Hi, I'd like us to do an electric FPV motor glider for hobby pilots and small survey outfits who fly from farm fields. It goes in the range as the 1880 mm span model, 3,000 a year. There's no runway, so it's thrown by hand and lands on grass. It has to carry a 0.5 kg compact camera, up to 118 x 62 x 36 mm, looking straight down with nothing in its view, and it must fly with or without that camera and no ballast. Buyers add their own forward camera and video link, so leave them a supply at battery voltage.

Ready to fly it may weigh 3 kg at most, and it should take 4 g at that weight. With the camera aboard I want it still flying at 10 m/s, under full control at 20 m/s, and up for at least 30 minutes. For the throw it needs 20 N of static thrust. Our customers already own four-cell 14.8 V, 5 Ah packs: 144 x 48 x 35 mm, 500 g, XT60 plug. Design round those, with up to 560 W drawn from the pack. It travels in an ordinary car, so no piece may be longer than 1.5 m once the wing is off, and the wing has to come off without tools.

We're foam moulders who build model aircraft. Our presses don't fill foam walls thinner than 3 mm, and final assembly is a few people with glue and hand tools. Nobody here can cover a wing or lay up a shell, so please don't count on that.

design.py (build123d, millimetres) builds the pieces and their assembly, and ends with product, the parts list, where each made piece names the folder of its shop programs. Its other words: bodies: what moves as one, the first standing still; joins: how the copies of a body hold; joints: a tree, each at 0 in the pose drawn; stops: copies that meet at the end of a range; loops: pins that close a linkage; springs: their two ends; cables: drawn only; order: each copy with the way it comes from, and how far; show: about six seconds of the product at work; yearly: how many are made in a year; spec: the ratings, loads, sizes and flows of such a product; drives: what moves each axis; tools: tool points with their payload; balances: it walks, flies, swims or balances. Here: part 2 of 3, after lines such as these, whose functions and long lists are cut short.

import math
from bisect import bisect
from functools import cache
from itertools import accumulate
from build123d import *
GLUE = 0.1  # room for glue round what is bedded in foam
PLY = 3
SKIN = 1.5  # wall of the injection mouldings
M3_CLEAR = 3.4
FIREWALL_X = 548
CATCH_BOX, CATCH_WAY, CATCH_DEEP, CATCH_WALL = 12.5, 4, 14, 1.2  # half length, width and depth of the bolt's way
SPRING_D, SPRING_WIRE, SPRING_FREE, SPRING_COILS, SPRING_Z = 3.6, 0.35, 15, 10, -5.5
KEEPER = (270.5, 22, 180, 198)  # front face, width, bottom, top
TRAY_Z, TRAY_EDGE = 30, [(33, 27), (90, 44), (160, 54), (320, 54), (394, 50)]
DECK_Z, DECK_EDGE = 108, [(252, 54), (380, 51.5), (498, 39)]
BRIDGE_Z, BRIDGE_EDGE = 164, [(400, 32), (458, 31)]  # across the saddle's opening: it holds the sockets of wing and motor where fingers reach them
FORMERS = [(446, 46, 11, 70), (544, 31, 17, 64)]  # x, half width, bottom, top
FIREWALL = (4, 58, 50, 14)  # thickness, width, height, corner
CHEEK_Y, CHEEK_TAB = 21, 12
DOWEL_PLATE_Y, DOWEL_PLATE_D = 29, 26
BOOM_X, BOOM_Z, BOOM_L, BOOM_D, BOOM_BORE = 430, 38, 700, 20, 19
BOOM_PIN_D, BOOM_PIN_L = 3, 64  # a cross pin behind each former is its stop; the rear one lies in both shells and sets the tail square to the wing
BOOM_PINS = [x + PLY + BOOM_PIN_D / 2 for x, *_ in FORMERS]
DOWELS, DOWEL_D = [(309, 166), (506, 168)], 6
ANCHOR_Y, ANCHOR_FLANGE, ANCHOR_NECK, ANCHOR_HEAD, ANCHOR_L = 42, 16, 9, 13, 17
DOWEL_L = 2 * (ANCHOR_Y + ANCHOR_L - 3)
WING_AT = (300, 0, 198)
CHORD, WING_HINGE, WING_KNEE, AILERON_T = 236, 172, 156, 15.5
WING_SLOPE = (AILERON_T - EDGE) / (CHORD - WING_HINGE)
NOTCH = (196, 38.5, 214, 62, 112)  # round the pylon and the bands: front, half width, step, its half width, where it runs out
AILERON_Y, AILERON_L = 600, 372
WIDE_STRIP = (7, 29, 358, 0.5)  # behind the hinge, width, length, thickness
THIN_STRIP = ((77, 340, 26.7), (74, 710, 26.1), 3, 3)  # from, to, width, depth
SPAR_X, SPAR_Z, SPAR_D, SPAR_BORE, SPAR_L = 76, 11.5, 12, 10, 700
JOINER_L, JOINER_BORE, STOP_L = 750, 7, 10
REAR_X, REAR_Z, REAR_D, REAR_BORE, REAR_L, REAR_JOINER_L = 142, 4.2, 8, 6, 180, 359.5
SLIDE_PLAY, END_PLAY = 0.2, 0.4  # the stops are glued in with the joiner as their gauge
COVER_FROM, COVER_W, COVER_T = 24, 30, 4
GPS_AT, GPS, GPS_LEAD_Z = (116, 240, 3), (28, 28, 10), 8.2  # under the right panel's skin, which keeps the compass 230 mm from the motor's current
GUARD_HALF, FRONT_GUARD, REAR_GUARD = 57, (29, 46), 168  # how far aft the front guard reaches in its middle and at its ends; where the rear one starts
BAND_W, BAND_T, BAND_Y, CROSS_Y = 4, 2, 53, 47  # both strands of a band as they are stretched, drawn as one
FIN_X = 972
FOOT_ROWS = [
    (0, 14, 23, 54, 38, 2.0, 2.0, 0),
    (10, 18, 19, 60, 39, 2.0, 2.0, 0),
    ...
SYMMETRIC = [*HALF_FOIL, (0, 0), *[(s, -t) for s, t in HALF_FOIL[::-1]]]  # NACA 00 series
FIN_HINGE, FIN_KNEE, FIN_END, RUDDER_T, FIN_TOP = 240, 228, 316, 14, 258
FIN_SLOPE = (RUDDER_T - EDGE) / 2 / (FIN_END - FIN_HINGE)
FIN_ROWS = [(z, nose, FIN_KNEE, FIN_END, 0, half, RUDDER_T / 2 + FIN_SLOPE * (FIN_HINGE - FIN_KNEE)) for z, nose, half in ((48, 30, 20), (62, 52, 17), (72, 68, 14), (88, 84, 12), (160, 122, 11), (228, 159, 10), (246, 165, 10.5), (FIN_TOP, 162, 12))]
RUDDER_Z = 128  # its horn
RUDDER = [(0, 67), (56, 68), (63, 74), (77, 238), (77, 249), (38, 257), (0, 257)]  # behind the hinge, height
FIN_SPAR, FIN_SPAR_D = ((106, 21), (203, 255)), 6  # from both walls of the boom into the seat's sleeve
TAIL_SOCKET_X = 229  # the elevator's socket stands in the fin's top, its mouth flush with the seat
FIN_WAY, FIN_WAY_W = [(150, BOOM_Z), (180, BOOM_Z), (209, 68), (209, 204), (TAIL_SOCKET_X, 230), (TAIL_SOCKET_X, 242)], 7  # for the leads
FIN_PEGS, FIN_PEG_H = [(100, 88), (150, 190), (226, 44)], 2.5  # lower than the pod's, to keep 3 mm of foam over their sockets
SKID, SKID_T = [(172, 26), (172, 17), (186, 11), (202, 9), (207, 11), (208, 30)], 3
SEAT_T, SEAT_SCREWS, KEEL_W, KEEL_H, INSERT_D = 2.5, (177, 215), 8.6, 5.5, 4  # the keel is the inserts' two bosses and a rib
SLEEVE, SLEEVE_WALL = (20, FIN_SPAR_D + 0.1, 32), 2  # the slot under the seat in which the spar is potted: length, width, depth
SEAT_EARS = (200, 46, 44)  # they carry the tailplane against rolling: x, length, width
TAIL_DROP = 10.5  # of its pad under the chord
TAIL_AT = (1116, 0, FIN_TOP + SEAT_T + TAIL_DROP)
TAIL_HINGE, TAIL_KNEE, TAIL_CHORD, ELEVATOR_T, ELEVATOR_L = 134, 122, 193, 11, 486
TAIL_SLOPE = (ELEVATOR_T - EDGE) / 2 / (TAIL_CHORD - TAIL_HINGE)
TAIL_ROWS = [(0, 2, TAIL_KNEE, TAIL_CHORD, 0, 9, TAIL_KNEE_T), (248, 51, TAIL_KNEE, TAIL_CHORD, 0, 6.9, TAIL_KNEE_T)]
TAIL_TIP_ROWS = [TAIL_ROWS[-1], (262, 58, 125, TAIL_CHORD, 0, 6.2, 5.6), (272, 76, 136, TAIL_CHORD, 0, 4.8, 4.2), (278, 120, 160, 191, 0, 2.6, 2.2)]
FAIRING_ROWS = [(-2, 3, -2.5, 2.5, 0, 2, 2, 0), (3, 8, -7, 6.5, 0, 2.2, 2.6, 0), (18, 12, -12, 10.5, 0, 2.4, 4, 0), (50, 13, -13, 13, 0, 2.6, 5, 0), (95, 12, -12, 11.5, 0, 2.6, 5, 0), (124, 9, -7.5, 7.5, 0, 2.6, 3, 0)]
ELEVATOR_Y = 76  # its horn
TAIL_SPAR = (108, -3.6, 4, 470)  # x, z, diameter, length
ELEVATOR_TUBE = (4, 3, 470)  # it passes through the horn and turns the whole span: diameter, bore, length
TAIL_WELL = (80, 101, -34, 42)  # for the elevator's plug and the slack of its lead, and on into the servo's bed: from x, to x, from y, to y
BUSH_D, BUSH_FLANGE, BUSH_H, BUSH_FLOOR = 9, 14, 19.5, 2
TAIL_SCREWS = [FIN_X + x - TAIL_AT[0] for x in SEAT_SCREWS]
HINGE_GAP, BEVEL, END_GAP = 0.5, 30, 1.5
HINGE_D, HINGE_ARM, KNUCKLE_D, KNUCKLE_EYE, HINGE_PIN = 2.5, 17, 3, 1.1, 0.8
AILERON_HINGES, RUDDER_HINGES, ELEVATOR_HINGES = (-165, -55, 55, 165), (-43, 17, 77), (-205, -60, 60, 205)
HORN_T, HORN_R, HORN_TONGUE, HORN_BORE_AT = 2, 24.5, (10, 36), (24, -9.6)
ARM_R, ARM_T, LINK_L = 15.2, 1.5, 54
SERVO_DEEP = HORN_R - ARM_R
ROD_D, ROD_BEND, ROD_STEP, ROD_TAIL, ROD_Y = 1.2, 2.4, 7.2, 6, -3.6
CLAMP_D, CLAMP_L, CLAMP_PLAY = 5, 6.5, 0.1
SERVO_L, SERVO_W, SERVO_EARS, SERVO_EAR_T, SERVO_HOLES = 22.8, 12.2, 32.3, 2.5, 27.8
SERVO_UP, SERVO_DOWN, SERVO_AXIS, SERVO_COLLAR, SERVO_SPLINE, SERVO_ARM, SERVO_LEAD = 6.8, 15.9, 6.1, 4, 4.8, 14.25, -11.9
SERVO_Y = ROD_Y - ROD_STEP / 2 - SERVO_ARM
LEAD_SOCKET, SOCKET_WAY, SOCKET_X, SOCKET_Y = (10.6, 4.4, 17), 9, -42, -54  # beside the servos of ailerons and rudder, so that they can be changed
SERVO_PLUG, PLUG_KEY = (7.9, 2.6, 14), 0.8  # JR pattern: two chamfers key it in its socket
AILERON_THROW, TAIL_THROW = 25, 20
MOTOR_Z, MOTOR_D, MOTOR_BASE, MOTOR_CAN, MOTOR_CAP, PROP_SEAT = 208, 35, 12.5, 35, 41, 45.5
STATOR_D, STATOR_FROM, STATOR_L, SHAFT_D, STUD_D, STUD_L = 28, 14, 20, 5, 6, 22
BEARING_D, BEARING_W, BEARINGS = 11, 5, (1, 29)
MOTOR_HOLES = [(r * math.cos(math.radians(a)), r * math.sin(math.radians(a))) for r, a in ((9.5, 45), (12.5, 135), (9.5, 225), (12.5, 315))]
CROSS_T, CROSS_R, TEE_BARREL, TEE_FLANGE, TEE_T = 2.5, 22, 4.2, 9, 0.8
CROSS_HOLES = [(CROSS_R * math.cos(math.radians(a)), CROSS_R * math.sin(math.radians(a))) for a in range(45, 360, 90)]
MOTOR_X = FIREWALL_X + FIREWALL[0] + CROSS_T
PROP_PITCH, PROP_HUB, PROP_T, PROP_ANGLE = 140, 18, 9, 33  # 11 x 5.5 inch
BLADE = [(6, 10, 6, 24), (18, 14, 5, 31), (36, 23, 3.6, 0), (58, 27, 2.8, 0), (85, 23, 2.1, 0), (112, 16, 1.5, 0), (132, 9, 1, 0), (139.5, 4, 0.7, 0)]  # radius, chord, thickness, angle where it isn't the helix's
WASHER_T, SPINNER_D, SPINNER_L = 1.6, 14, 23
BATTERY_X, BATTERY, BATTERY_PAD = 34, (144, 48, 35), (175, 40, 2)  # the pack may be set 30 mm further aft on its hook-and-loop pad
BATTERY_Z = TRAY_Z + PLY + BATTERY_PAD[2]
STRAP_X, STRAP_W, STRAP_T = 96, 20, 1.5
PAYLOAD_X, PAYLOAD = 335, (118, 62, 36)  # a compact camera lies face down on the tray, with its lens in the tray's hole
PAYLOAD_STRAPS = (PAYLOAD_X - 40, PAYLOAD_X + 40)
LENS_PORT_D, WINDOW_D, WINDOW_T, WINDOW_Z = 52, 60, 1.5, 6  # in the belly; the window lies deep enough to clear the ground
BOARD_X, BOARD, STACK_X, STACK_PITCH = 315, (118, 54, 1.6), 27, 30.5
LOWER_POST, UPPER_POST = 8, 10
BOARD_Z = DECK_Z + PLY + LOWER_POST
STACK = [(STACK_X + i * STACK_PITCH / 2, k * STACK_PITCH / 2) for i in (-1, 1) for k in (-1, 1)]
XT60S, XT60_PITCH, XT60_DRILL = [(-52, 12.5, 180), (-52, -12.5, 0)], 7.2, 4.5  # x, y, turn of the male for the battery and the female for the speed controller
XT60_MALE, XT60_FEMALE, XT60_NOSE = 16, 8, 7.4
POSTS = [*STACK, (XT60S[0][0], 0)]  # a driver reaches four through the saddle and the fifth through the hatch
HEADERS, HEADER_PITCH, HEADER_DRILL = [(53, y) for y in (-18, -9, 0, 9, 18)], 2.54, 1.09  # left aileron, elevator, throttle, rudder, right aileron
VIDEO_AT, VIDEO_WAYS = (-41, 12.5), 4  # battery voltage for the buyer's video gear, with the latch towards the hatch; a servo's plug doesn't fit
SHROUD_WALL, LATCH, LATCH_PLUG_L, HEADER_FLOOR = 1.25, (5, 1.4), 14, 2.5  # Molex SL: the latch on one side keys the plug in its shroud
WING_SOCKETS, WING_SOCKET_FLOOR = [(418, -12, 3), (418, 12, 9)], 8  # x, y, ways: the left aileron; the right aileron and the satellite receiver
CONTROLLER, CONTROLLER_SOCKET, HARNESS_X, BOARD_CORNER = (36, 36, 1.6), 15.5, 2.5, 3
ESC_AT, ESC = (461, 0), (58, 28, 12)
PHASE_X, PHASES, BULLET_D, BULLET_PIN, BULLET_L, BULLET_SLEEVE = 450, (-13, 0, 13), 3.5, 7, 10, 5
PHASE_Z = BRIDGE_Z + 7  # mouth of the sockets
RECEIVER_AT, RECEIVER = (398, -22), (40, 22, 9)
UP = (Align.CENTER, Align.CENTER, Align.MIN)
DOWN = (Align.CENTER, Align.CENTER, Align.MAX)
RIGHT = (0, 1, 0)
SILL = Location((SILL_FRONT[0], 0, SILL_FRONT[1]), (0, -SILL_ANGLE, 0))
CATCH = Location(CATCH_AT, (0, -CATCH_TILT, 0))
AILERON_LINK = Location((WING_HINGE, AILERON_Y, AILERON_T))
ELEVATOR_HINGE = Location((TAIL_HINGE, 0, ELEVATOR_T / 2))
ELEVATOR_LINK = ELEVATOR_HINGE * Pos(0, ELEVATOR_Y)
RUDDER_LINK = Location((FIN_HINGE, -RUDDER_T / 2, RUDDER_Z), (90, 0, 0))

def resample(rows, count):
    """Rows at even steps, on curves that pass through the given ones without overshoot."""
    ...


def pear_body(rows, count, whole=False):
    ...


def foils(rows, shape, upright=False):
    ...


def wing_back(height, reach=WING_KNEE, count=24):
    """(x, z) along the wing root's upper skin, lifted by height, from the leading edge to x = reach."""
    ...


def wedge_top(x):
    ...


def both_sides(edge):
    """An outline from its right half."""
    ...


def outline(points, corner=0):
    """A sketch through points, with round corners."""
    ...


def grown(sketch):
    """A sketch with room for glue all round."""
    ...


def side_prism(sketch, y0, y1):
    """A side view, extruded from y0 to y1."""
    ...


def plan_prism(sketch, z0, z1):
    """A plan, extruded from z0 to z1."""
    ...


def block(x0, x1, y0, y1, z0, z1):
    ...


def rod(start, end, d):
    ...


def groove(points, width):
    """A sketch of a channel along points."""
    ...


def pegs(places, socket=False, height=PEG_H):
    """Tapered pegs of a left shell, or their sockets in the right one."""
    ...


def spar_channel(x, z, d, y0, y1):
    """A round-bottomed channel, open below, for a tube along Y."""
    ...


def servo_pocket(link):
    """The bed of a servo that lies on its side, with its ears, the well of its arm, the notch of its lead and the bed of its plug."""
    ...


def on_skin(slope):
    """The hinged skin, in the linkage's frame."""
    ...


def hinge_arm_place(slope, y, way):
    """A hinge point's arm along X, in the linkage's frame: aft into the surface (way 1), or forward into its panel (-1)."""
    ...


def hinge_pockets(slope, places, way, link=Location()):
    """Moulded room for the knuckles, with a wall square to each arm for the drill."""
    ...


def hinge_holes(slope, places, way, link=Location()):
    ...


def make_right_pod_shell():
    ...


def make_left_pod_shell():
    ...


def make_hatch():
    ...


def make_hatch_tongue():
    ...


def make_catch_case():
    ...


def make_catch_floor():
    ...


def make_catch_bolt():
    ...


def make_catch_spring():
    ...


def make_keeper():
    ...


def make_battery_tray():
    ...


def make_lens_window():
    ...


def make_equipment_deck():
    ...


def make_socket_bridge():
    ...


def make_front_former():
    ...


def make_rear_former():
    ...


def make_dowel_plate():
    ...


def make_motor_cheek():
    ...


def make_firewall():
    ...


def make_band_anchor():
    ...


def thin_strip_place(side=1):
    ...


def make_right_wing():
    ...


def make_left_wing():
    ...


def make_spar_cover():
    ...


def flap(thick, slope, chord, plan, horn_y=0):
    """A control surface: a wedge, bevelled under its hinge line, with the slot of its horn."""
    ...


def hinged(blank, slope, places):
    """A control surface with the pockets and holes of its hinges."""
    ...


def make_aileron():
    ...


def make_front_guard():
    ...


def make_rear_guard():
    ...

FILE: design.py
def band(front_y, rear_y, hump=0):
    """A rubber band as it is stretched: an eye round each anchor, and its run over the guards and the wing."""
    step = NOTCH[2] + SKIN

    def run(height):
        lift = lambda x: SKIN + 0.1 - (SKIN - 0.1) * math.sin(math.pi * min(max((x - FRONT_GUARD[1]) / (REAR_GUARD - FRONT_GUARD[1]), 0), 1)) ** 2 + hump * math.exp(-(((x - step / 2) / 45) ** 2))
        flat, raised = wing_back(0), wing_back(1)
        points = [(x + (u - x) * (lift(x) + height), z + (v - z) * (lift(x) + height)) for (x, z), (u, v) in zip(flat, raised)]
        return points + [(x, wedge_top(x) + lift(x) + height) for x in (REAR_GUARD + 2, REAR_GUARD + 16, NOTCH[2] - 14, NOTCH[2])]

    inner, outer = run(0), run(BAND_T)
    heel = [(step + 0.1, wedge_top(step) + 0.7), (step + 0.1, 0), (step + BAND_T, 0), (step + BAND_T, wedge_top(step) + 1.6)]
    with BuildPart() as rubber:
        with BuildSketch(Plane.XZ):
            with BuildLine():
                Spline(inner)
                Polyline(inner[-1], *heel, outer[-1])
                Spline(outer[::-1])
                Line(outer[0], inner[0])
            make_face()
        extrude(amount=70, both=True)
        middle = [(-8, front_y), (3, front_y), (NOTCH[2] - 4, rear_y), (step + 8, rear_y)] if front_y != rear_y else [(-8, front_y), (step + 8, rear_y)]
        add(plan_prism(outline([(x, y - BAND_W / 2) for x, y in middle] + [(x, y + BAND_W / 2) for x, y in middle[::-1]]), -10, 40), mode=Mode.INTERSECT)
        tops = [(inner[0][0] - BAND_T / 2, inner[0][1] - 0.2), (step + BAND_T / 2, 0.2)]
        for (x, z), top, y in zip(DOWELS, tops, (front_y, rear_y)):
            eye = Vector(x - WING_AT[0], z - WING_AT[2])
            way = (Vector(top) - eye).normalized()
            across = Vector(-way.Y, way.X)
            with BuildSketch(Plane.XZ.offset(-y)):
                for r, tip, wide, mode in ((ANCHOR_NECK / 2 + BAND_T / 2, Vector(top), BAND_T / 2 - 0.1, Mode.ADD), (ANCHOR_NECK / 2, Vector(top) - way * 3, 0.1, Mode.SUBTRACT)):
                    with BuildLine():
                        ThreePointArc(eye + across * r, eye - way * r, eye - across * r)
                        Polyline(eye - across * r, tip - across * wide, tip + way * 0.6, tip + across * wide, eye + across * r)
                    make_face(mode=mode)
            extrude(amount=BAND_W / 2, both=True)
    return rubber.part


def make_straight_band():
    return band(0, 0)


def make_lower_cross_band():
    return band(CROSS_Y, -CROSS_Y)


def make_upper_cross_band():
    return band(-CROSS_Y, CROSS_Y, hump=BAND_T + 0.4)


# ---- Tail


@cache
def fin_outside():
    """The right half of the fin and its foot."""
    with BuildPart() as fin:
        loft(foils(resample(FIN_ROWS, 40), SYMMETRIC, upright=True))
        add(block(0, FIN_HINGE - HINGE_GAP, 0, 30, 0, 300), mode=Mode.INTERSECT)
        add(pear_body(FOOT_ROWS, 20))
    return fin.part


def keel_bed():
    with BuildSketch() as plan:
        with Locations((sum(SEAT_SCREWS) / 2, 0)):
            SlotCenterToCenter(SEAT_SCREWS[1] - SEAT_SCREWS[0], KEEL_W + 2 * GLUE)
    return plan.sketch


def sleeve_plan(more=0):
    with BuildSketch() as plan:
        with Locations((sum(SEAT_SCREWS) / 2, 0)):
            RectangleRounded(SLEEVE[0] + 2 * more, SLEEVE[1] + 2 * more, 1 + more)
    return plan.sketch


def ears_plan(more=0):
    with BuildSketch() as plan:
        with Locations((SEAT_EARS[0], 0)):
            RectangleRounded(SEAT_EARS[1] + 2 * more, SEAT_EARS[2] + 2 * more, 8 + more)
    return plan.sketch


@cache
def fin_hollows():
    """The beds of boom, spar, seat, skid, leads and the elevator's socket, across the joint face."""
    (x0, z0), (x1, z1) = FIN_SPAR
    with BuildPart() as hollows:
        add(rod((-5, 0, BOOM_Z), (BOOM_X + BOOM_L - FIN_X + 0.5, 0, BOOM_Z), BOOM_D + 2 * GLUE))
        add(rod((x0, 0, z0), (x1, 0, z1), FIN_SPAR_D + 2 * GLUE))
        add(side_prism(groove(FIN_WAY, FIN_WAY_W), -FIN_WAY_W / 2, FIN_WAY_W / 2))
        add(block(FIN_HINGE + SOCKET_X - 3, FIN_WAY[2][0], -FIN_WAY_W / 2, FIN_WAY_W / 2 + 1.5, FIN_WAY[2][1] - 14, RUDDER_Z + SERVO_Y + SERVO_LEAD + 4))
        add(plan_prism(keel_bed(), FIN_TOP - KEEL_H - GLUE, FIN_TOP + 2))
        add(plan_prism(sleeve_plan(SLEEVE_WALL + GLUE), FIN_TOP - SLEEVE[2] - GLUE, FIN_TOP + 2))
        with Locations((TAIL_SOCKET_X, 0, FIN_TOP + SEAT_T - LEAD_SOCKET[2] - GLUE)):
            Box(LEAD_SOCKET[0] + 2 * GLUE, LEAD_SOCKET[1] + 2 * GLUE, LEAD_SOCKET[2], align=UP)
        add(side_prism(grown(outline(SKID, 1.5)), -SKID_T / 2 - GLUE, SKID_T / 2 + GLUE))
        add(servo_pocket(RUDDER_LINK))
    return hollows.part


def make_right_fin_shell():
    with BuildPart() as shell:
        add(fin_outside())
        add([fin_hollows(), *pegs(FIN_PEGS, socket=True, height=FIN_PEG_H)], mode=Mode.SUBTRACT)
    return shell.part


def make_left_fin_shell():
    with BuildPart() as shell:
        add(fin_outside())
        mirror(about=Plane.XZ, mode=Mode.REPLACE)
        add([fin_hollows(), *hinge_pockets(FIN_SLOPE, RUDDER_HINGES, -1, RUDDER_LINK)], mode=Mode.SUBTRACT)
        add(hinge_holes(FIN_SLOPE, RUDDER_HINGES, -1, RUDDER_LINK), mode=Mode.SUBTRACT)
        add(pegs(FIN_PEGS, height=FIN_PEG_H))
    return shell.part


def rudder_blank():
    return flap(RUDDER_T, FIN_SLOPE, FIN_END - FIN_HINGE, outline([(x, z - RUDDER_Z) for x, z in RUDDER]))


def make_rudder():
    return hinged(rudder_blank(), FIN_SLOPE, RUDDER_HINGES)


def make_tail_skid():
    with BuildPart() as skid:
        with BuildSketch():
            add(outline(SKID, 1.5))
            with Locations((190, 23), (201, 24)):  # for the glue
                Circle(1.5, mode=Mode.SUBTRACT)
        extrude(amount=SKID_T / 2, both=True)
    return skid.part


def make_tailplane_seat():
    nose = FIN_ROWS[-1][1]
    with BuildPart() as seat:
        with BuildSketch():
            with BuildLine():
                edge = [(nose + 2, 4.5), (nose + 10, 9), (nose + 30, 12), (nose + 55, 10), (FIN_HINGE - 1, 7.5)]
                Spline([(x, -y) for x, y in edge[::-1]] + [(nose - 0.5, 0)] + edge)
                Line(edge[-1], (edge[-1][0], -edge[-1][1]))
            make_face()
            with Locations((TAIL_SOCKET_X, 0)):
                Rectangle(LEAD_SOCKET[0] + 0.4, LEAD_SOCKET[1] + 0.4, mode=Mode.SUBTRACT)
        extrude(amount=SEAT_T, dir=(0, 0, 1))
        extrude(ears_plan(), SEAT_T)
        with BuildSketch():
            with Locations(*[(x, 0) for x in SEAT_SCREWS]):
                Circle(KEEL_W / 2)
            with Locations((sum(SEAT_SCREWS) / 2, 0)):
                Rectangle(SEAT_SCREWS[1] - SEAT_SCREWS[0], SLEEVE_WALL)
        extrude(amount=-KEEL_H, taper=1)
        extrude(sleeve_plan(SLEEVE_WALL), -SLEEVE[2], taper=0.6)
        extrude(sleeve_plan(), -SLEEVE[2], taper=-0.6, mode=Mode.SUBTRACT)
        with Locations(*[(x, 0, SEAT_T) for x in SEAT_SCREWS]):
            Cone(INSERT_D / 2 - 0.07, INSERT_D / 2, 6, align=DOWN, mode=Mode.SUBTRACT)
    return seat.part


@cache
def tailplane_outside():
    with BuildPart() as tail:
        loft(foils(TAIL_ROWS, SYMMETRIC), ruled=True)
        loft(foils(resample(TAIL_TIP_ROWS, 8), SYMMETRIC))
        add(pear_body(FAIRING_ROWS, 14))
        add(block(-10, 200, -20, 20, -20, -TAIL_DROP), mode=Mode.SUBTRACT)
        mirror(about=Plane.XZ)
        extrude(Pos(FIN_X - TAIL_AT[0], 0, -TAIL_DROP) * ears_plan(), 6, taper=-30)  # the pad that lies on the seat's ears
        add(hinge_pockets(TAIL_SLOPE, ELEVATOR_HINGES, -1, ELEVATOR_HINGE), mode=Mode.SUBTRACT)
        for x in TAIL_SCREWS:
            add([rod((x, 0, -15), (x, 0, 15), BUSH_D + 2 * GLUE), rod((x, 0, BUSH_H - SKIN - TAIL_DROP), (x, 0, 15), BUSH_FLANGE + 2 * GLUE)], mode=Mode.SUBTRACT)
    return tail.part


@cache
def tailplane_hollows():
    x, z, d, length = TAIL_SPAR
    x0, x1, y0, y1 = TAIL_WELL
    reach = ELEVATOR_L / 2 + END_GAP
    with BuildPart() as hollows:
        add(block(TAIL_HINGE - HINGE_GAP, TAIL_CHORD + 5, -reach, reach, -20, 15))
        add(spar_channel(x, z, d, -length / 2 - 1, length / 2 + 1))
        add(servo_pocket(ELEVATOR_LINK))
        add(plan_prism(outline([(x0, y0), (x1, y0), (x1, y1), (x0, y1)], 3), -20, 0.5))
    return hollows.part


def make_tailplane():
    with BuildPart() as tail:
        add(tailplane_outside())
        add(tailplane_hollows(), mode=Mode.SUBTRACT)
        add(hinge_holes(TAIL_SLOPE, ELEVATOR_HINGES, -1, ELEVATOR_HINGE), mode=Mode.SUBTRACT)
    return tail.part


def horn_place(link, slope):
    """Turned about its eye until its tongue lies along the surface's skin."""
    return link * Pos(0, 0, -HORN_R) * on_skin(slope - WING_SLOPE) * Location((0, 0, HORN_R), (90, 0, 0))


def elevator_tube_place():
    """In line with the horn's bore."""
    return horn_place(Location(), TAIL_SLOPE) * Pos(*HORN_BORE_AT)


def elevator_blank():
    (x, _, z), (d, _, length) = elevator_tube_place().position, ELEVATOR_TUBE
    with BuildPart() as elevator:
        add(flap(ELEVATOR_T, TAIL_SLOPE, TAIL_CHORD - TAIL_HINGE, outline(both_sides([(-1, ELEVATOR_L / 2), (TAIL_CHORD, ELEVATOR_L / 2)])), ELEVATOR_Y))
        add(spar_channel(x, z, d, -length / 2 - 1, length / 2 + 1), mode=Mode.SUBTRACT)
    return elevator.part


def make_elevator():
    return hinged(elevator_blank(), TAIL_SLOPE, ELEVATOR_HINGES)


def make_tailplane_bush():
    r, under = BUSH_D / 2, BUSH_H - SKIN
    with BuildPart() as bush:
        with BuildSketch(Plane.XZ):
            Polygon((M3_CLEAR / 2, 0), (r - 0.6, 0), (r - 0.3, 0.3), (r, under), (BUSH_FLANGE / 2, under), (BUSH_FLANGE / 2, BUSH_H), (r - 1.2, BUSH_H), (r - 1.5, BUSH_FLOOR), (M3_CLEAR / 2, BUSH_FLOOR), align=None)
        revolve(axis=Axis.Z)
    return bush.part


# ---- Linkage


def make_horn():
    front, back = HORN_TONGUE
    with BuildPart() as horn:
        with BuildSketch():
            add(outline([(front, -WING_SLOPE * front - 0.8), (back, -WING_SLOPE * back - 0.8), (back, -15.5), (2, -HORN_R - 3), (-2, -HORN_R + 2), (front, -16)], 1))
            with Locations((0, -HORN_R)):
                Circle(3.6)
                Circle(1.1, mode=Mode.SUBTRACT)
            with Locations((front + 4, -7.5), (back - 4, -10)):  # for the glue
                Circle(1.1, mode=Mode.SUBTRACT)
            with Locations(HORN_BORE_AT):  # for the elevator's tube, and elsewhere for the glue
                Circle(ELEVATOR_TUBE[0] / 2 + GLUE, mode=Mode.SUBTRACT)
        extrude(amount=HORN_T / 2, both=True)
    return horn.part


ROD_PATH = [(-ROD_TAIL, -ROD_STEP / 2), (0, -ROD_STEP / 2), (0, ROD_STEP / 2), (LINK_L + 7, ROD_STEP / 2)]


def make_pushrod():
    with BuildPart() as pushrod:
        with BuildLine() as path:
            FilletPolyline(*ROD_PATH, radius=ROD_BEND)
        with BuildSketch(Plane((*ROD_PATH[0], 0), z_dir=(1, 0, 0))):
            Circle(ROD_D / 2)
        sweep(path=path.line)
    return pushrod.part


# ---- Bought parts


def tube(d, bore, length):
    """Along Z from its middle, with chamfered ends."""
    with BuildPart() as part:
        Cylinder(d / 2, length)
        if bore:
            Hole(bore / 2)
        chamfer(part.edges().filter_by(GeomType.CIRCLE), min(0.3, (d - bore) / 5))
    return part.part


def make_boom():
    (x0, z0), (x1, z1) = FIN_SPAR
    with BuildPart() as boom:
        with Locations(Location((BOOM_L / 2, 0, 0), (0, 90, 0))):
            add(tube(BOOM_D, BOOM_BORE, BOOM_L))
        add(rod((FIN_X + x0 - BOOM_X, 0, z0 - BOOM_Z), (FIN_X + x1 - BOOM_X, 0, z1 - BOOM_Z), FIN_SPAR_D + 2 * GLUE), mode=Mode.SUBTRACT)
        add([rod((x - BOOM_X, -BOOM_D, 0), (x - BOOM_X, BOOM_D, 0), BOOM_PIN_D + 0.05) for x in BOOM_PINS], mode=Mode.SUBTRACT)
    return boom.part


def hinge_half(fork):
    """Half of a hinge point along X: the fork with its pin, or the eye. The shank's barbs aren't drawn"""
    r = KNUCKLE_D / 2
    with BuildPart() as half:
        with BuildSketch(Plane.XZ):
            Circle(r)
            Rectangle(2 * r + 0.5, HINGE_D - 0.6, align=(Align.MIN, Align.CENTER))
        extrude(amount=r if fork else KNUCKLE_EYE / 2, both=True)
        add(rod((r + 1, 0, 0), (HINGE_ARM - 1, 0, 0), HINGE_D))
        add(Solid.make_cone(HINGE_D / 2, HINGE_D / 2 - 0.6, 1, Plane((HINGE_ARM - 1, 0, 0), z_dir=(1, 0, 0))))
        pin = rod((0, -r, 0), (0, r, 0), HINGE_PIN + 0.06 * (not fork))
        if fork:
            Box(2 * r + 1, KNUCKLE_EYE + 0.1, 2 * r + 1, mode=Mode.SUBTRACT)
        add(pin, mode=Mode.ADD if fork else Mode.SUBTRACT)
    return half.part


def strip(x0, x1, length, z0, z1):
    with BuildPart() as part:
        add(block(x0, x1, -length / 2, length / 2, z0, z1))
    return part.part


def make_thin_strip():
    start, end, width, depth = THIN_STRIP
    with BuildPart() as part:
        add(block(-width / 2, width / 2, 0, depth, 0, math.dist(start, end)))
    return part.part


def make_servo_case():
    mid = SERVO_AXIS - SERVO_L / 2
    with BuildPart() as case:
        with Locations((mid, 0, (SERVO_UP - SERVO_DOWN) / 2)):
            Box(SERVO_L, SERVO_W, SERVO_UP + SERVO_DOWN)
        fillet(case.edges().filter_by(Axis.Z), 0.6)
        with BuildSketch():
            with Locations((mid, 0)):
                RectangleRounded(SERVO_EARS, SERVO_W, 1)
                with GridLocations(SERVO_HOLES, 0, 2, 1):
                    Circle(1, mode=Mode.SUBTRACT)
        extrude(amount=SERVO_EAR_T)
        with Locations((0, 0, SERVO_UP)):
            Cylinder(5.8, SERVO_COLLAR, align=UP)
            with Locations((-6.6, 0)):
                Cylinder(2.8, SERVO_COLLAR, align=UP)
        with Locations((0, 0, SERVO_UP + SERVO_COLLAR)):
            Hole(SERVO_SPLINE / 2 + 0.05, 6)
    return case.part


def make_servo_arm():
    """The output shaft with its splined arm, which points to +Y."""
    collar = SERVO_UP + SERVO_COLLAR
    with BuildPart() as arm:
        with Locations((0, 0, collar - 5.95)):
            Cylinder(SERVO_SPLINE / 2, 7, align=UP)
        with Locations((0, 0, collar + 0.3)):
            Cylinder(3.6, SERVO_ARM + ARM_T / 2 - collar - 0.3, align=UP)
        with BuildSketch(Plane.XY.offset(SERVO_ARM - ARM_T / 2)):
            Polygon((-2.8, 0), (2.8, 0), (2, ARM_R), (-2, ARM_R), align=None)
            with Locations((0, ARM_R)):
                Circle(2)
            with Locations(*[(0, ARM_R - 2.6 * k) for k in range(3)]):
                Circle(ROD_D / 2 + 0.06, mode=Mode.SUBTRACT)
        extrude(amount=ARM_T)
        with Locations((0, 0, SERVO_ARM + ARM_T / 2)):
            Cylinder(1.8, 1, align=UP)
    return arm.part


def make_rod_clamp():
    """A linkage stopper along Z, from the horn's middle: its stud turns in the horn, and a set screw pinches the rod."""
    shoulder = HORN_T / 2 + CLAMP_PLAY
    with BuildPart() as clamp:
        with Locations((0, 0, shoulder)):
            Cylinder(CLAMP_D / 2, CLAMP_L, align=UP)
            Cylinder(1, 2 * shoulder + 2.4, align=DOWN)
        add(rod((-4, 0, -ROD_Y), (4, 0, -ROD_Y), ROD_D + 0.05), mode=Mode.SUBTRACT)
        add(rod((0, 0, -ROD_Y), (0, 0, 10), 3), mode=Mode.SUBTRACT)
    return clamp.part


def nut(d, flats, height):
    with BuildPart() as part:
        with BuildSketch():
            RegularPolygon(flats / 2, 6, major_radius=False)
            Circle(d / 2, mode=Mode.SUBTRACT)
        extrude(amount=height)
    return part.part


def make_set_screw():
    with BuildPart() as screw:
        Cylinder(1.5, 3, align=DOWN)
        chamfer(screw.edges().group_by(Axis.Z)[0], 0.35)
        with BuildSketch():
            RegularPolygon(0.75, 6, major_radius=False)
        extrude(amount=-1.2, mode=Mode.SUBTRACT)
    return screw.part


def pan_screw(length):
    with BuildPart() as screw:
        Cylinder(2.8, 2.4, align=UP)
        fillet(screw.edges().group_by(Axis.Z)[-1], 1.2)
        Cylinder(1.5, length, align=DOWN)
        with Locations((0, 0, 2.4)):
            Box(3, 0.7, 1.4, align=DOWN, mode=Mode.SUBTRACT)
            Box(0.7, 3, 1.4, align=DOWN, mode=Mode.SUBTRACT)
    return screw.part


def make_sunk_screw():
    with BuildPart() as screw:
        Cone(1.5, 3.36, 1.86, align=DOWN)
        Cylinder(1.5, 6, align=DOWN)
        with BuildSketch():
            RegularPolygon(1, 6, major_radius=False)
        extrude(amount=-1.3, mode=Mode.SUBTRACT)
    return screw.part


def make_insert():
    with BuildPart() as insert:
        Cylinder(INSERT_D / 2, 4, align=DOWN)
        Hole(1.5)
    return insert.part


def make_tee_nut():
    with BuildPart() as tee:
        Cylinder(TEE_FLANGE / 2, TEE_T, align=DOWN)
        Cylinder(TEE_BARREL / 2, FIREWALL[0] - 0.4, align=UP)
        Hole(1.5)
    return tee.part


def make_upper_post():
    with BuildPart() as post:
        add(nut(0.1, 5.5, UPPER_POST))
        Cylinder(1.5, 12)
        with Locations((0, 0, UPPER_POST)):
            Hole(1.5, 6)
    return post.part


def make_cross_mount():
    with BuildPart() as cross:
        with BuildSketch():
            Circle(16.5)
            for angle in (45, 135):
                SlotCenterToCenter(2 * CROSS_R, 8.5, angle)
            Circle(5, mode=Mode.SUBTRACT)
            with Locations(*CROSS_HOLES, *MOTOR_HOLES):
                Circle(M3_CLEAR / 2, mode=Mode.SUBTRACT)
        extrude(amount=CROSS_T)
        with Locations(*MOTOR_HOLES):
            Cone(3.36, 1.5, 1.86, align=UP, mode=Mode.SUBTRACT)
    return cross.part


def make_motor_base():
    with BuildPart() as base:
        with BuildSketch(Plane.XZ):
            Polygon((0, 0), (15.5, 0), (MOTOR_D / 2, 3), (MOTOR_D / 2, MOTOR_BASE - 0.5), (16, MOTOR_BASE - 0.5), (16, 6), (7, 6), (7, STATOR_FROM + STATOR_L), (0, STATOR_FROM + STATOR_L), align=None)
        revolve(axis=Axis.Z)
        add([rod((0, 0, -1), (0, 0, 40), 8), rod((0, 0, -1), (0, 0, BEARINGS[0] + BEARING_W), BEARING_D), rod((0, 0, BEARINGS[1]), (0, 0, 40), BEARING_D)], mode=Mode.SUBTRACT)
        add([rod((x, y, 0), (x, y, 5.5), 3) for x, y in MOTOR_HOLES], mode=Mode.SUBTRACT)
        with Locations((0, 0, 8)):
            with PolarLocations(MOTOR_D / 2, 4):
                Box(6, 11, 3.6, mode=Mode.SUBTRACT)  # air, and the way of the wires
    return base.part


def make_motor_stator():
    with BuildPart() as stator:
        with Locations((0, 0, STATOR_FROM + STATOR_L / 2)):
            Cylinder(STATOR_D / 2, STATOR_L)
            Cylinder(STATOR_D / 2 - 1.2, STATOR_L + 5)
            Cylinder(7, 40, mode=Mode.SUBTRACT)
            with PolarLocations(13, 12):
                Box(8, 1.1, 40, mode=Mode.SUBTRACT)
    return stator.part


def make_motor_bearing():
    with BuildPart() as bearing:
        Cylinder(BEARING_D / 2, BEARING_W, align=UP)
        Hole(SHAFT_D / 2 + 0.02)
    return bearing.part


def make_motor_bell():
    """The steel ring with its 14 magnets."""
    with BuildPart() as bell:
        with BuildSketch(Plane.XY.offset(MOTOR_BASE)):
            Circle(MOTOR_D / 2)
            Circle(STATOR_D / 2 + 0.3, mode=Mode.SUBTRACT)
            with PolarLocations(STATOR_D / 2 + 1, 14):
                Rectangle(2.4, 1.2, mode=Mode.SUBTRACT)
        extrude(amount=MOTOR_CAN - MOTOR_BASE)
    return bell.part


def make_motor_shaft():
    """The shaft with the bell's end cap, the propeller's seat and its M6 stud."""
    with BuildPart() as shaft:
        with BuildSketch(Plane.XZ):
            r, end = SHAFT_D / 2, PROP_SEAT + STUD_L
            Polygon((0, -1), (3.4, -1), (3.4, BEARINGS[0] - 0.05), (r, BEARINGS[0] - 0.05), (r, BEARINGS[1] + BEARING_W + 0.05), (3.4, BEARINGS[1] + BEARING_W + 0.05), (3.4, MOTOR_CAN + 3), (14, MOTOR_CAN + 3), (15.5, MOTOR_CAN), (MOTOR_D / 2, MOTOR_CAN), (MOTOR_D / 2, MOTOR_CAN + 2), (14, MOTOR_CAP),
                    (8, MOTOR_CAP), (8, PROP_SEAT), (STUD_D / 2, PROP_SEAT), (STUD_D / 2, end - 0.5), (STUD_D / 2 - 0.5, end), (0, end), align=None)
        revolve(axis=Axis.Z)
        with Locations((0, 0, MOTOR_CAP)):
            with PolarLocations(11.3, 6):
                Cylinder(2.4, 8, mode=Mode.SUBTRACT)
    return shaft.part


def make_propeller():
    """Right-handed, with its cambered face forward, as a pusher needs."""
    with BuildPart() as blade:
        rows = [(r, chord, thick, angle or math.degrees(math.atan2(PROP_PITCH, 2 * math.pi * r))) for r, chord, thick, angle in BLADE]
        for r, chord, thick, angle in resample(rows, 16):
            with BuildSketch(Plane(Plane.YZ.location * Location((0, PROP_T / 2, r), (0, 0, angle)))):
                with BuildLine():
                    for way, belly in ((1, -0.7), (-1, 0.3)):
                        Spline((-way * chord / 2, -way * 0.15), (0, belly * thick), (way * chord / 2, -way * 0.15))
                        Line((way * chord / 2, -0.15), (way * chord / 2, 0.15))
                make_face()
        loft()
    with BuildPart() as propeller:
        Cylinder(PROP_HUB / 2, PROP_T, align=UP)
        with PolarLocations(0, 2):
            add(blade.part)
        Hole(STUD_D / 2 + 0.05)
    return propeller.part


def make_prop_washer():
    with BuildPart() as washer:
        Cylinder(6, WASHER_T, align=UP)
        Hole(3.2)
    return washer.part


def make_spinner():
    with BuildPart() as spinner:
        with BuildSketch(Plane.XZ):
            with BuildLine():
                Polyline((0, SPINNER_L), (0, 14), (STUD_D / 2, 14), (STUD_D / 2, 0), (SPINNER_D / 2, 0), (SPINNER_D / 2, 5))
                TangentArc((SPINNER_D / 2, 5), (1.5, SPINNER_L - 0.6), tangent=(0, 1))
                Line((1.5, SPINNER_L - 0.6), (0, SPINNER_L))
            make_face()
        revolve(axis=Axis.Z)
        add(rod((0, -8, 17), (0, 8, 17), 2.5), mode=Mode.SUBTRACT)  # for a tommy bar
    return spinner.part


def brick(size, corner):
    with BuildPart() as part:
        Box(*size, align=UP)
        fillet(part.edges().filter_by(Axis.X), corner)
    return part.part


def make_phase_plug():
    with BuildPart() as plug:
        Cylinder(BULLET_D / 2, BULLET_PIN, align=DOWN)
        chamfer(plug.edges().group_by(Axis.Z)[0], 0.6)
        Cylinder(BULLET_SLEEVE / 2, BULLET_L, align=UP)
    return plug.part


def make_phase_socket():
    with BuildPart() as socket:
        Cylinder(BULLET_SLEEVE / 2, BULLET_L + 2, align=DOWN)
        Hole(BULLET_D / 2 - 0.01, BULLET_PIN + 0.5)
    return socket.part


def strap(width, height, corner):
    """Closed round the tray and what stands on it, from the tray's underside."""
    with BuildPart() as loop:
        with BuildSketch(Plane.YZ):
            with Locations((0, height / 2)):
                RectangleRounded(width + 2 * STRAP_T, height + 2 * STRAP_T, corner + STRAP_T)
                RectangleRounded(width, height, corner, mode=Mode.SUBTRACT)
        extrude(amount=STRAP_W / 2, both=True)
    return loop.part


def make_flight_controller():
    with BuildPart() as board:
        with BuildSketch():
            RectangleRounded(*CONTROLLER[:2], 3)
            with GridLocations(STACK_PITCH, STACK_PITCH, 2, 2):
                Circle(M3_CLEAR / 2, mode=Mode.SUBTRACT)
        extrude(amount=CONTROLLER[2])
        with Locations((0, 0, CONTROLLER[2])):
            Box(10, 10, 1.5, align=UP)  # processor
            with Locations((11, 4), (11, -4)):
                Box(4, 4, 1, align=UP)  # gyros and accelerometers, barometer
            with GridLocations(0, 2 * CONTROLLER_SOCKET, 1, 2):
                Box(9, 4.5, 4, align=UP)  # sockets of the two receivers
            with Locations((-CONTROLLER_SOCKET, 0)):
                Box(4.5, 18, 4, align=UP)  # socket of the harness to the power board
    return board.part


def make_gps():
    with BuildPart() as gps:
        with BuildSketch():
            RectangleRounded(*GPS[:2], 3)
        extrude(amount=GPS[2] - 4)
        with Locations((0, 0, GPS[2] - 4)):
            Box(24, 24, 4, align=UP)  # patch aerial
    return gps.part


def xt60_section(more):
    """The keyed outline of an XT60's nose, poles along Y. The chamfered end, at +Y, is minus."""
    x, y = 3 + more, 6.7 + more
    return outline([(-x, -y), (x, -y), (x, y - 2), (x - 2, y), (2 - x, y), (-x, y - 2)])


def xt60_poles(x, y, turn):
    """Minus and plus of an XT60 on the power board."""
    return [(x, y + way * XT60_PITCH / 2 * round(math.cos(math.radians(turn)))) for way in (1, -1)]


def xt60(male, on_board):
    """The male is a shroud, the female a nose. On the board it faces up and has solder legs; on a lead it faces down."""
    way = 1 if on_board else -1
    with BuildPart() as connector:
        if male:
            extrude(xt60_section(1.05), way * XT60_MALE)
            extrude(Plane.XY.offset(way * XT60_MALE) * xt60_section(-0.01), -way * (XT60_NOSE + 0.1), mode=Mode.SUBTRACT)
        else:
            extrude(xt60_section(1.05), way * XT60_FEMALE)
            extrude(Plane.XY.offset(way * XT60_FEMALE) * xt60_section(0), way * XT60_NOSE)
        if on_board:
            with GridLocations(0, XT60_PITCH, 1, 2):
                Cylinder(XT60_DRILL / 2 - 0.1, BOARD[2] + 1.5, align=DOWN)
    return connector.part


def latch_section(ways, more=0):
    """A latching plug's outline, with its ways along X and its latch at -Y."""
    with BuildSketch() as section:
        Rectangle(ways * HEADER_PITCH + 2 * more, HEADER_PITCH + 2 * more)
        Rectangle(LATCH[0] + 2 * more, HEADER_PITCH / 2 + LATCH[1] + more, align=(Align.CENTER, Align.MAX))
    return section.sketch


def shroud(ways, floor, legs=0):
    """The socket of a latching plug: on the board with legs, or at a lead's end."""
    with BuildPart() as socket:
        extrude(latch_section(ways, SHROUD_WALL), floor + SOCKET_WAY)
        extrude(Plane.XY.offset(floor) * latch_section(ways, 0.1), SOCKET_WAY, mode=Mode.SUBTRACT)
        with Locations((0, 0, -legs)):
            with GridLocations(HEADER_PITCH, 0, ways, 1):
                Box(0.64, 0.64, legs + floor + 6, align=UP)
    return socket.part


def latch_plug(ways):
    with BuildPart() as plug:
        extrude(latch_section(ways), LATCH_PLUG_L)
        with GridLocations(HEADER_PITCH, 0, ways, 1):
            Box(0.62, 0.62, 6.5, align=UP, mode=Mode.SUBTRACT)
    return plug.part


def servo_plug_section(more=0):
    x, y = SERVO_PLUG[0] / 2 + more, SERVO_PLUG[1] / 2 + more
    return outline([(PLUG_KEY - x, -y), (x - PLUG_KEY, -y), (x, PLUG_KEY - y), (x, y), (-x, y), (-x, PLUG_KEY - y)])


def make_lead_plug():
    with BuildPart() as plug:
        extrude(servo_plug_section(), SERVO_PLUG[2])
        with GridLocations(HEADER_PITCH, 0, 3, 1):
            Box(0.62, 0.62, 6.5, align=UP, mode=Mode.SUBTRACT)
    return plug.part


def make_lead_socket():
    """The shrouded end of an extension lead, from the floor of its keyed mouth."""
    with BuildPart() as socket:
        with Locations((0, 0, SOCKET_WAY)):
            Box(*LEAD_SOCKET, align=DOWN)
        extrude(servo_plug_section(0.1), SOCKET_WAY, mode=Mode.SUBTRACT)
        with GridLocations(HEADER_PITCH, 0, 3, 1):
            Box(0.64, 0.64, 6, align=UP)
    return socket.part


def make_power_board():
    with BuildPart() as board:
        with BuildSketch():
            RectangleRounded(*BOARD[:2], BOARD_CORNER)
            with Locations(*POSTS):
                Circle(1.6, mode=Mode.SUBTRACT)
            with Locations(*[pole for place in XT60S for pole in xt60_poles(*place)]):
                Circle(XT60_DRILL / 2, mode=Mode.SUBTRACT)
            with Locations(*HEADERS):
                with GridLocations(HEADER_PITCH, 0, 3, 1):
                    Circle(HEADER_DRILL / 2, mode=Mode.SUBTRACT)
            with Locations(VIDEO_AT):
                with GridLocations(0, HEADER_PITCH, 1, VIDEO_WAYS):
                    Circle(HEADER_DRILL / 2, mode=Mode.SUBTRACT)
        extrude(amount=BOARD[2])
    return board.part


# ---- Places

WING, FIN, TAIL = Location(WING_AT), Location((FIN_X, 0, 0)), Location(TAIL_AT)
MOTOR = Location(Plane((MOTOR_X, 0, MOTOR_Z), x_dir=RIGHT, z_dir=(1, 0, 0)))
PCB = Location((BOARD_X, 0, BOARD_Z))
PCB_TOP = PCB * Pos(0, 0, BOARD[2])
# Each surface: its linkage's frame, +1 if the servo lies on that frame's -y side, and its throw.
SURFACES = {
    "left aileron": (WING * Pos(WING_HINGE, -AILERON_Y, AILERON_T), -1, AILERON_THROW),
    "right aileron": (WING * AILERON_LINK, 1, AILERON_THROW),
    "rudder": (FIN * RUDDER_LINK, 1, TAIL_THROW),
    "elevator": (TAIL * ELEVATOR_LINK, 1, TAIL_THROW),
}

LINKS = [(link, hand) for link, hand, _ in SURFACES.values()]
# Each hinge point: its surface, and the places of its fork in the panel and of its eye in the surface.
HINGES = [(name, *(frame * hinge_arm_place(slope, y, way) for way in (-1, 1))) for name, frame, slope, places in (
    ("left aileron", LINKS[0][0], WING_SLOPE, AILERON_HINGES),
    ("right aileron", LINKS[1][0], WING_SLOPE, AILERON_HINGES),
    ("rudder", LINKS[2][0], FIN_SLOPE, RUDDER_HINGES),
    ("elevator", TAIL * ELEVATOR_HINGE, TAIL_SLOPE, ELEVATOR_HINGES),
) for y in places]
XT60_IN, XT60_OUT = (PCB_TOP * Location((x, y, 0), (0, 0, turn)) for x, y, turn in XT60S)
TAIL_SOCKET = FIN * Pos(TAIL_SOCKET_X, 0, FIN_TOP + SEAT_T - SOCKET_WAY)
LEFT_SOCKET, RIGHT_SOCKET = (Location((x, y, BRIDGE_Z)) for x, y, _ in WING_SOCKETS)


def across_x(x, z):
    return Location(Plane((x, 0, z), x_dir=RIGHT, z_dir=(1, 0, 0)))


def across_y(x, y, z, way=-1):
    """A piece whose Z points along way * Y."""
    return Location((x, y, z), (-90 * way, 0, 0))


def servo_place(link, hand):
    return link * across_y(-LINK_L, hand * SERVO_Y, -SERVO_DEEP, hand)


def socket_place(link, hand):
    return link * across_y(SOCKET_X, hand * SOCKET_Y, -SERVO_DEEP, hand)


def clamp_place(link, hand):
    return link * across_y(0, 0, -HORN_R, -hand)


def point(place, *xyz):
    return [round(v, 3) for v in (place * Pos(*xyz)).position]


def heading(place, *xyz):
    return [round(b - a, 6) for a, b in zip(place.position, (place * Pos(*xyz)).position)]


def cable(d, cores, across, *corners):
    """Cores that start in a row along across, and run side by side along corners; no bend is tighter than three diameters."""
    corners, across, middle = [Vector(c) for c in corners], Vector(across), (len(cores) - 1) / 2
    ways = [(b - a).normalized() for a, b in zip(corners, corners[1:])]
    stations = [(corners[0], ways[0], across)]
    for corner, before, after in zip(corners[1:], ways, ways[1:]):
        angle, pivot = before.get_angle(after), before.cross(after).normalized()
        cut = (3.3 + middle * across.cross(pivot).length) * d * math.tan(math.radians(angle) / 2) + 0.2
        stations.append((corner - before * cut, before, across))
        across = across.rotate(Axis((0, 0, 0), pivot), angle)
        stations.append((corner + after * cut, after, across))
    stations.append((corners[-1], ways[-1], across))
    return [{"d": d, "finish": core, "through": [["frame", [round(v, 2) for v in at + row * (k - middle) * d], [round(v, 4) for v in way]] for at, way, row in stations]} for k, core in enumerate(cores)]


if __name__ == "__main__":
    aileron, horn, pushrod, anchor, cover, cheek, dowel_plate, bush = make_aileron(), make_horn(), make_pushrod(), make_band_anchor(), make_spar_cover(), make_motor_cheek(), make_dowel_plate(), make_tailplane_bush()
    servo_case, servo_arm, rod_clamp, set_screw, clamp_nut = make_servo_case(), make_servo_arm(), make_rod_clamp(), make_set_screw(), nut(2, 4, 1.6)
    dowel, spar, rear_sleeve, straight_band, thin_strip = tube(DOWEL_D, 0, DOWEL_L), tube(SPAR_D, SPAR_BORE, SPAR_L - 1), tube(REAR_D, REAR_BORE, REAR_L - 1), make_straight_band(), make_thin_strip()
    wide_strip, hinge_fork, hinge_eye = strip(WIDE_STRIP[0], sum(WIDE_STRIP[:2]), WIDE_STRIP[2], -WIDE_STRIP[3], 0), hinge_half(fork=True), hinge_half(fork=False)
    short_screw, long_screw, sunk_screw, tee_nut, insert, bearing = pan_screw(6), pan_screw(8), make_sunk_screw(), make_tee_nut(), make_insert(), make_motor_bearing()
    lower_post, upper_post = nut(3, 5.5, LOWER_POST), make_upper_post()
    header, servo_plug, lead_socket, lead_plug, phase_socket, phase_plug = shroud(3, HEADER_FLOOR, legs=3), latch_plug(3), make_lead_socket(), make_lead_plug(), make_phase_socket(), make_phase_plug()
    joiner_stop, boom_pin, camera_strap = tube(SPAR_BORE - SLIDE_PLAY, JOINER_BORE, STOP_L), tube(BOOM_PIN_D, 0, BOOM_PIN_L), strap(PAYLOAD[1], PLY, 1)
    lead_sockets = [*(socket_place(link, hand) for link, hand in LINKS[:3]), TAIL_SOCKET]
    fin_spar = [Vector(FIN_X + x, 0, z) for x, z in FIN_SPAR]
    deck_top = DECK_Z + PLY
    assembly = Compound(children=[
        Location() * make_left_pod_shell(),  # Left pod shell-1
        Location() * make_right_pod_shell(),  # Right pod shell-1
        Location() * make_hatch(),  # Hatch-1
        SILL * Pos(0, 0, -PLY) * make_hatch_tongue(),  # Hatch tongue-1
        CATCH * make_catch_case(),  # Catch case-1
        CATCH * Pos(0, 0, -CATCH_DEEP - CATCH_WALL) * make_catch_floor(),  # Catch floor-1
        CATCH * make_catch_bolt(),  # Catch bolt-1
        CATCH * across_x(CATCH_WALL - CATCH_BOX, SPRING_Z) * make_catch_spring(),  # Catch spring-1
        across_x(KEEPER[0], KEEPER[2]) * make_keeper(),  # Keeper-1
        Pos(0, 0, TRAY_Z) * make_battery_tray(),  # Battery tray-1
        Pos(PAYLOAD_X, 0, WINDOW_Z) * make_lens_window(),  # Lens window-1
        Pos(0, 0, DECK_Z) * make_equipment_deck(),  # Equipment deck-1
        Pos(0, 0, BRIDGE_Z) * make_socket_bridge(),  # Socket bridge-1
        across_x(FORMERS[0][0], BOOM_Z) * make_front_former(),  # Front former-1
        across_x(FORMERS[1][0], BOOM_Z) * make_rear_former(),  # Rear former-1
        *[across_y(DOWELS[0][0], y, DOWELS[0][1]) * dowel_plate for y in (-DOWEL_PLATE_Y, DOWEL_PLATE_Y + PLY)],  # Dowel plate
        *[across_y(DOWELS[1][0], y, DOWELS[1][1]) * cheek for y in (-CHEEK_Y, CHEEK_Y + PLY)],  # Motor cheek
        across_x(FIREWALL_X, MOTOR_Z) * make_firewall(),  # Firewall-1
        *[across_x(FIREWALL_X, MOTOR_Z) * Pos(x, y) * tee_nut for x, y in CROSS_HOLES],  # Tee nut
        *[across_y(x, 0, z) * dowel for x, z in DOWELS],  # Band dowel
        *[across_y(x, side * ANCHOR_Y, z, side) * anchor for x, z in DOWELS for side in (-1, 1)],  # Band anchor
        Pos(BOOM_X, 0, BOOM_Z) * make_boom(),  # Boom-1
        *[across_y(x, 0, BOOM_Z) * boom_pin for x in BOOM_PINS],  # Boom pin
        WING * make_left_wing(),  # Left wing-1
        WING * make_right_wing(),  # Right wing-1
        *[WING * across_y(SPAR_X, side * (SPAR_L + 1) / 2, SPAR_Z) * spar for side in (-1, 1)],  # Wing spar
        *[WING * across_y(REAR_X, side * (REAR_L + 1) / 2, REAR_Z) * rear_sleeve for side in (-1, 1)],  # Rear sleeve
        *[WING * Pos(SPAR_X, side * (SPAR_L + COVER_FROM) / 2) * cover for side in (-1, 1)],  # Spar cover
        WING * across_y(SPAR_X, 0, SPAR_Z) * tube(SPAR_BORE - SLIDE_PLAY, JOINER_BORE, JOINER_L),  # Main joiner-1
        *[WING * across_y(SPAR_X, side * ((JOINER_L + STOP_L) / 2 + END_PLAY), SPAR_Z) * joiner_stop for side in (-1, 1)],  # Joiner stop
        WING * across_y(REAR_X, 0, REAR_Z) * tube(REAR_BORE - SLIDE_PLAY, REAR_BORE - 2, REAR_JOINER_L),  # Rear joiner-1
        *[WING * thin_strip_place(side) * thin_strip for side in (-1, 1)],  # Wing strip
        *[link * aileron for link, _ in LINKS[:2]],  # Aileron
        *[link * on_skin(WING_SLOPE) * wide_strip for link, _ in LINKS[:2]],  # Aileron strip
        WING * make_front_guard(),  # Front guard-1
        WING * make_rear_guard(),  # Rear guard-1
        WING * make_lower_cross_band(),  # Lower cross band-1
        WING * make_upper_cross_band(),  # Upper cross band-1
        *[WING * Pos(0, side * BAND_Y) * straight_band for side in (-1, 1)],  # Straight band
        FIN * make_left_fin_shell(),  # Left fin shell-1
        FIN * make_right_fin_shell(),  # Right fin shell-1
        Location(Plane((fin_spar[0] + fin_spar[1]) / 2, z_dir=fin_spar[1] - fin_spar[0])) * tube(FIN_SPAR_D, FIN_SPAR_D - 2, round((fin_spar[1] - fin_spar[0]).length - 1)),  # Fin spar-1
        FIN * across_y(0, 0, 0) * make_tail_skid(),  # Tail skid-1
        FIN * Pos(0, 0, FIN_TOP) * make_tailplane_seat(),  # Tailplane seat-1
        *[FIN * Pos(x, 0, FIN_TOP + SEAT_T) * insert for x in SEAT_SCREWS],  # Seat insert
        FIN * RUDDER_LINK * make_rudder(),  # Rudder-1
        TAIL * make_tailplane(),  # Tailplane-1
        TAIL * across_y(TAIL_SPAR[0], 0, TAIL_SPAR[1]) * tube(TAIL_SPAR[2], 2, TAIL_SPAR[3]),  # Tailplane spar-1
        *[TAIL * Pos(x, 0, -TAIL_DROP) * bush for x in TAIL_SCREWS],  # Tailplane bush
        *[TAIL * Pos(x, 0, BUSH_FLOOR - TAIL_DROP) * short_screw for x in TAIL_SCREWS],  # Tailplane screw
        TAIL * ELEVATOR_HINGE * make_elevator(),  # Elevator-1
        TAIL * ELEVATOR_HINGE * elevator_tube_place() * tube(*ELEVATOR_TUBE),  # Elevator tube-1
        *[place * hinge_fork for _, place, _ in HINGES],  # Hinge fork
        *[place * hinge_eye for _, _, place in HINGES],  # Hinge eye
        *[horn_place(link, slope) * horn for (link, _), slope in zip(LINKS, (WING_SLOPE, WING_SLOPE, FIN_SLOPE, TAIL_SLOPE))],  # Horn
        *[servo_place(link, hand) * servo_case for link, hand in LINKS],  # Servo
        *[servo_place(link, hand) * Rot(0, 0, 90 - 90 * hand) * servo_arm for link, hand in LINKS],  # Servo arm
        *[place * lead_socket for place in lead_sockets],  # Lead socket
        *[place * lead_plug for place in lead_sockets],  # Lead plug
        *[link * Pos(-LINK_L, hand * (ROD_Y - ROD_STEP / 2), -HORN_R) * Rot(90 - 90 * hand, 0, 0) * pushrod for link, hand in LINKS],  # Pushrod
        *[clamp_place(link, hand) * rod_clamp for link, hand in LINKS],  # Rod clamp
        *[clamp_place(link, hand) * Pos(0, 0, ROD_D / 2 - ROD_Y + 3) * set_screw for link, hand in LINKS],  # Clamp screw
        *[clamp_place(link, hand) * Pos(0, 0, -HORN_T / 2 - CLAMP_PLAY - 1.6) * clamp_nut for link, hand in LINKS],  # Clamp nut
        MOTOR * Pos(0, 0, -CROSS_T) * make_cross_mount(),  # Cross mount-1
        *[MOTOR * Pos(x, y, -CROSS_T) * Rot(180, 0, 0) * sunk_screw for x, y in MOTOR_HOLES],  # Motor screw
        *[MOTOR * Pos(x, y) * long_screw for x, y in CROSS_HOLES],  # Mount screw
        MOTOR * make_motor_base(),  # Motor base-1
        MOTOR * make_motor_stator(),  # Motor stator-1
        *[MOTOR * Pos(0, 0, z) * bearing for z in BEARINGS],  # Motor bearing
        MOTOR * make_motor_bell(),  # Motor bell-1
        MOTOR * make_motor_shaft(),  # Motor shaft-1
        MOTOR * Location((0, 0, PROP_SEAT), (0, 0, 90 - PROP_ANGLE)) * make_propeller(),  # Propeller-1
        MOTOR * Pos(0, 0, PROP_SEAT + PROP_T) * make_prop_washer(),  # Propeller washer-1
        MOTOR * Pos(0, 0, PROP_SEAT + PROP_T + WASHER_T) * make_spinner(),  # Spinner-1
        Pos(BATTERY_X + BATTERY[0] / 2, 0, BATTERY_Z) * brick(BATTERY, 3),  # Battery-1
        Pos(BATTERY_X, 0, TRAY_Z + PLY) * strip(0, BATTERY_PAD[0], BATTERY_PAD[1], 0, BATTERY_PAD[2]),  # Battery pad-1
        Pos(STRAP_X, 0, TRAY_Z) * strap(BATTERY[1], BATTERY_Z + BATTERY[2] - TRAY_Z, 2),  # Battery strap-1
        *[Pos(x, 0, TRAY_Z) * camera_strap for x in PAYLOAD_STRAPS],  # Camera strap
        Pos(*ESC_AT, deck_top) * brick(ESC, 3),  # Speed controller-1
        *[Pos(PHASE_X, y, PHASE_Z) * phase_socket for y in PHASES],  # Phase socket
        *[Pos(PHASE_X, y, PHASE_Z) * phase_plug for y in PHASES],  # Phase plug
        Pos(*RECEIVER_AT, deck_top) * brick(RECEIVER, 1.5),  # Receiver-1
        WING * Pos(*GPS_AT) * make_gps(),  # Satellite receiver-1
        LEFT_SOCKET * shroud(WING_SOCKETS[0][2], WING_SOCKET_FLOOR),  # Left wing socket-1
        RIGHT_SOCKET * shroud(WING_SOCKETS[1][2], WING_SOCKET_FLOOR),  # Right wing socket-1
        LEFT_SOCKET * Pos(0, 0, WING_SOCKET_FLOOR) * latch_plug(WING_SOCKETS[0][2]),  # Left wing plug-1
        RIGHT_SOCKET * Pos(0, 0, WING_SOCKET_FLOOR) * latch_plug(WING_SOCKETS[1][2]),  # Right wing plug-1
        PCB * make_power_board(),  # Power board-1
        XT60_IN * xt60(male=True, on_board=True),  # Power socket-1
        XT60_IN * Pos(0, 0, XT60_MALE + XT60_FEMALE) * xt60(male=False, on_board=False),  # Power plug-1
        XT60_OUT * xt60(male=False, on_board=True),  # Outlet socket-1
        XT60_OUT * Pos(0, 0, XT60_MALE + XT60_FEMALE) * xt60(male=True, on_board=False),  # Outlet plug-1
        *[PCB_TOP * Pos(x, y) * header for x, y in HEADERS],  # Servo header
        *[PCB_TOP * Pos(x, y, HEADER_FLOOR) * servo_plug for x, y in HEADERS],  # Servo plug
        PCB_TOP * Location((*VIDEO_AT, 0), (0, 0, -90)) * shroud(VIDEO_WAYS, HEADER_FLOOR, legs=3),  # Video socket-1
        *[PCB * Pos(x, y, -LOWER_POST) * lower_post for x, y in POSTS],  # Lower post
        *[PCB_TOP * Pos(x, y) * upper_post for x, y in STACK],  # Upper post
        *[PCB * Pos(x, y, -LOWER_POST - PLY) * Rot(180, 0, 0) * short_screw for x, y in POSTS],  # Deck screw
        PCB_TOP * Pos(*POSTS[-1]) * short_screw,  # Board screw-1
        PCB_TOP * Pos(STACK_X, 0, UPPER_POST) * make_flight_controller(),  # Flight controller-1
        *[PCB_TOP * Pos(x, y, UPPER_POST + CONTROLLER[2]) * short_screw for x, y in STACK],  # Controller screw
    ])


def made(name, material, finish):
    return {name: {"folder": name.lower().replace(" ", "_"), "material": material, "finish": finish}}


def bought(name, material, finish, grams, **more):
    return {"bought": name, "material": material, "finish": finish, "grams": grams, **more}


def thread(male, d, pitch, start, end):
    return {"male": male, "d": d, "pitch": pitch, "from": list(start), "to": list(end)}


def copies(name, *numbers):
    return [f"{name}-{k}" for k in numbers]


def glued(base, *others):
    return [[base, other, "glue"] for other in others]


def put(names, way=None, travel=40, **more):
    return {"put": [names] if isinstance(names, str) else names, **({"from": list(way), "travel": travel} if way else {}), **more}


FOAM, ORANGE, CARBON, BARE_PLY = "#f4f4f6 plastic", "#ff7a14 plastic", "#17171a plastic", "maple"
SERVO = "digital hobby servo 13 g, metal gears, 0.22 N m, 0.1 s per 60 deg, 5 V 0.8 A"
OUTRUNNER = "brushless outrunner motor 2820, 900 KV, 14.8 V 40 A, shaft 5, left-hand M6 stud with knurled seat"
HINGE_POINT = "hinge point 2.5 x 34, barbed nylon on a steel pin"
THREE, FOUR, FIVE = (1, 2, 3), (1, 2, 3, 4), (1, 2, 3, 4, 5)
FLAPS = {"left aileron": ["Aileron-1", "Aileron strip-1"], "right aileron": ["Aileron-2", "Aileron strip-2"], "rudder": ["Rudder-1"], "elevator": ["Elevator-1", "Elevator tube-1"]}
PANELS = {"left aileron": "Left wing-1", "right aileron": "Right wing-1", "rudder": "Left fin shell-1", "elevator": "Tailplane-1"}
HINGES_OF = {name: [k for k, (owner, *_) in enumerate(HINGES, 1) if owner == name] for name in SURFACES}
NUMBERED = [(k, name, *SURFACES[name]) for k, name in enumerate(SURFACES, 1)]
LINK_RATIO = HORN_R / ARM_R
ABOVE, BELOW, AFT, AHEAD, LEFT = (0, 0, 1), (0, 0, -1), (1, 0, 0), (-1, 0, 0), (0, -1, 0)
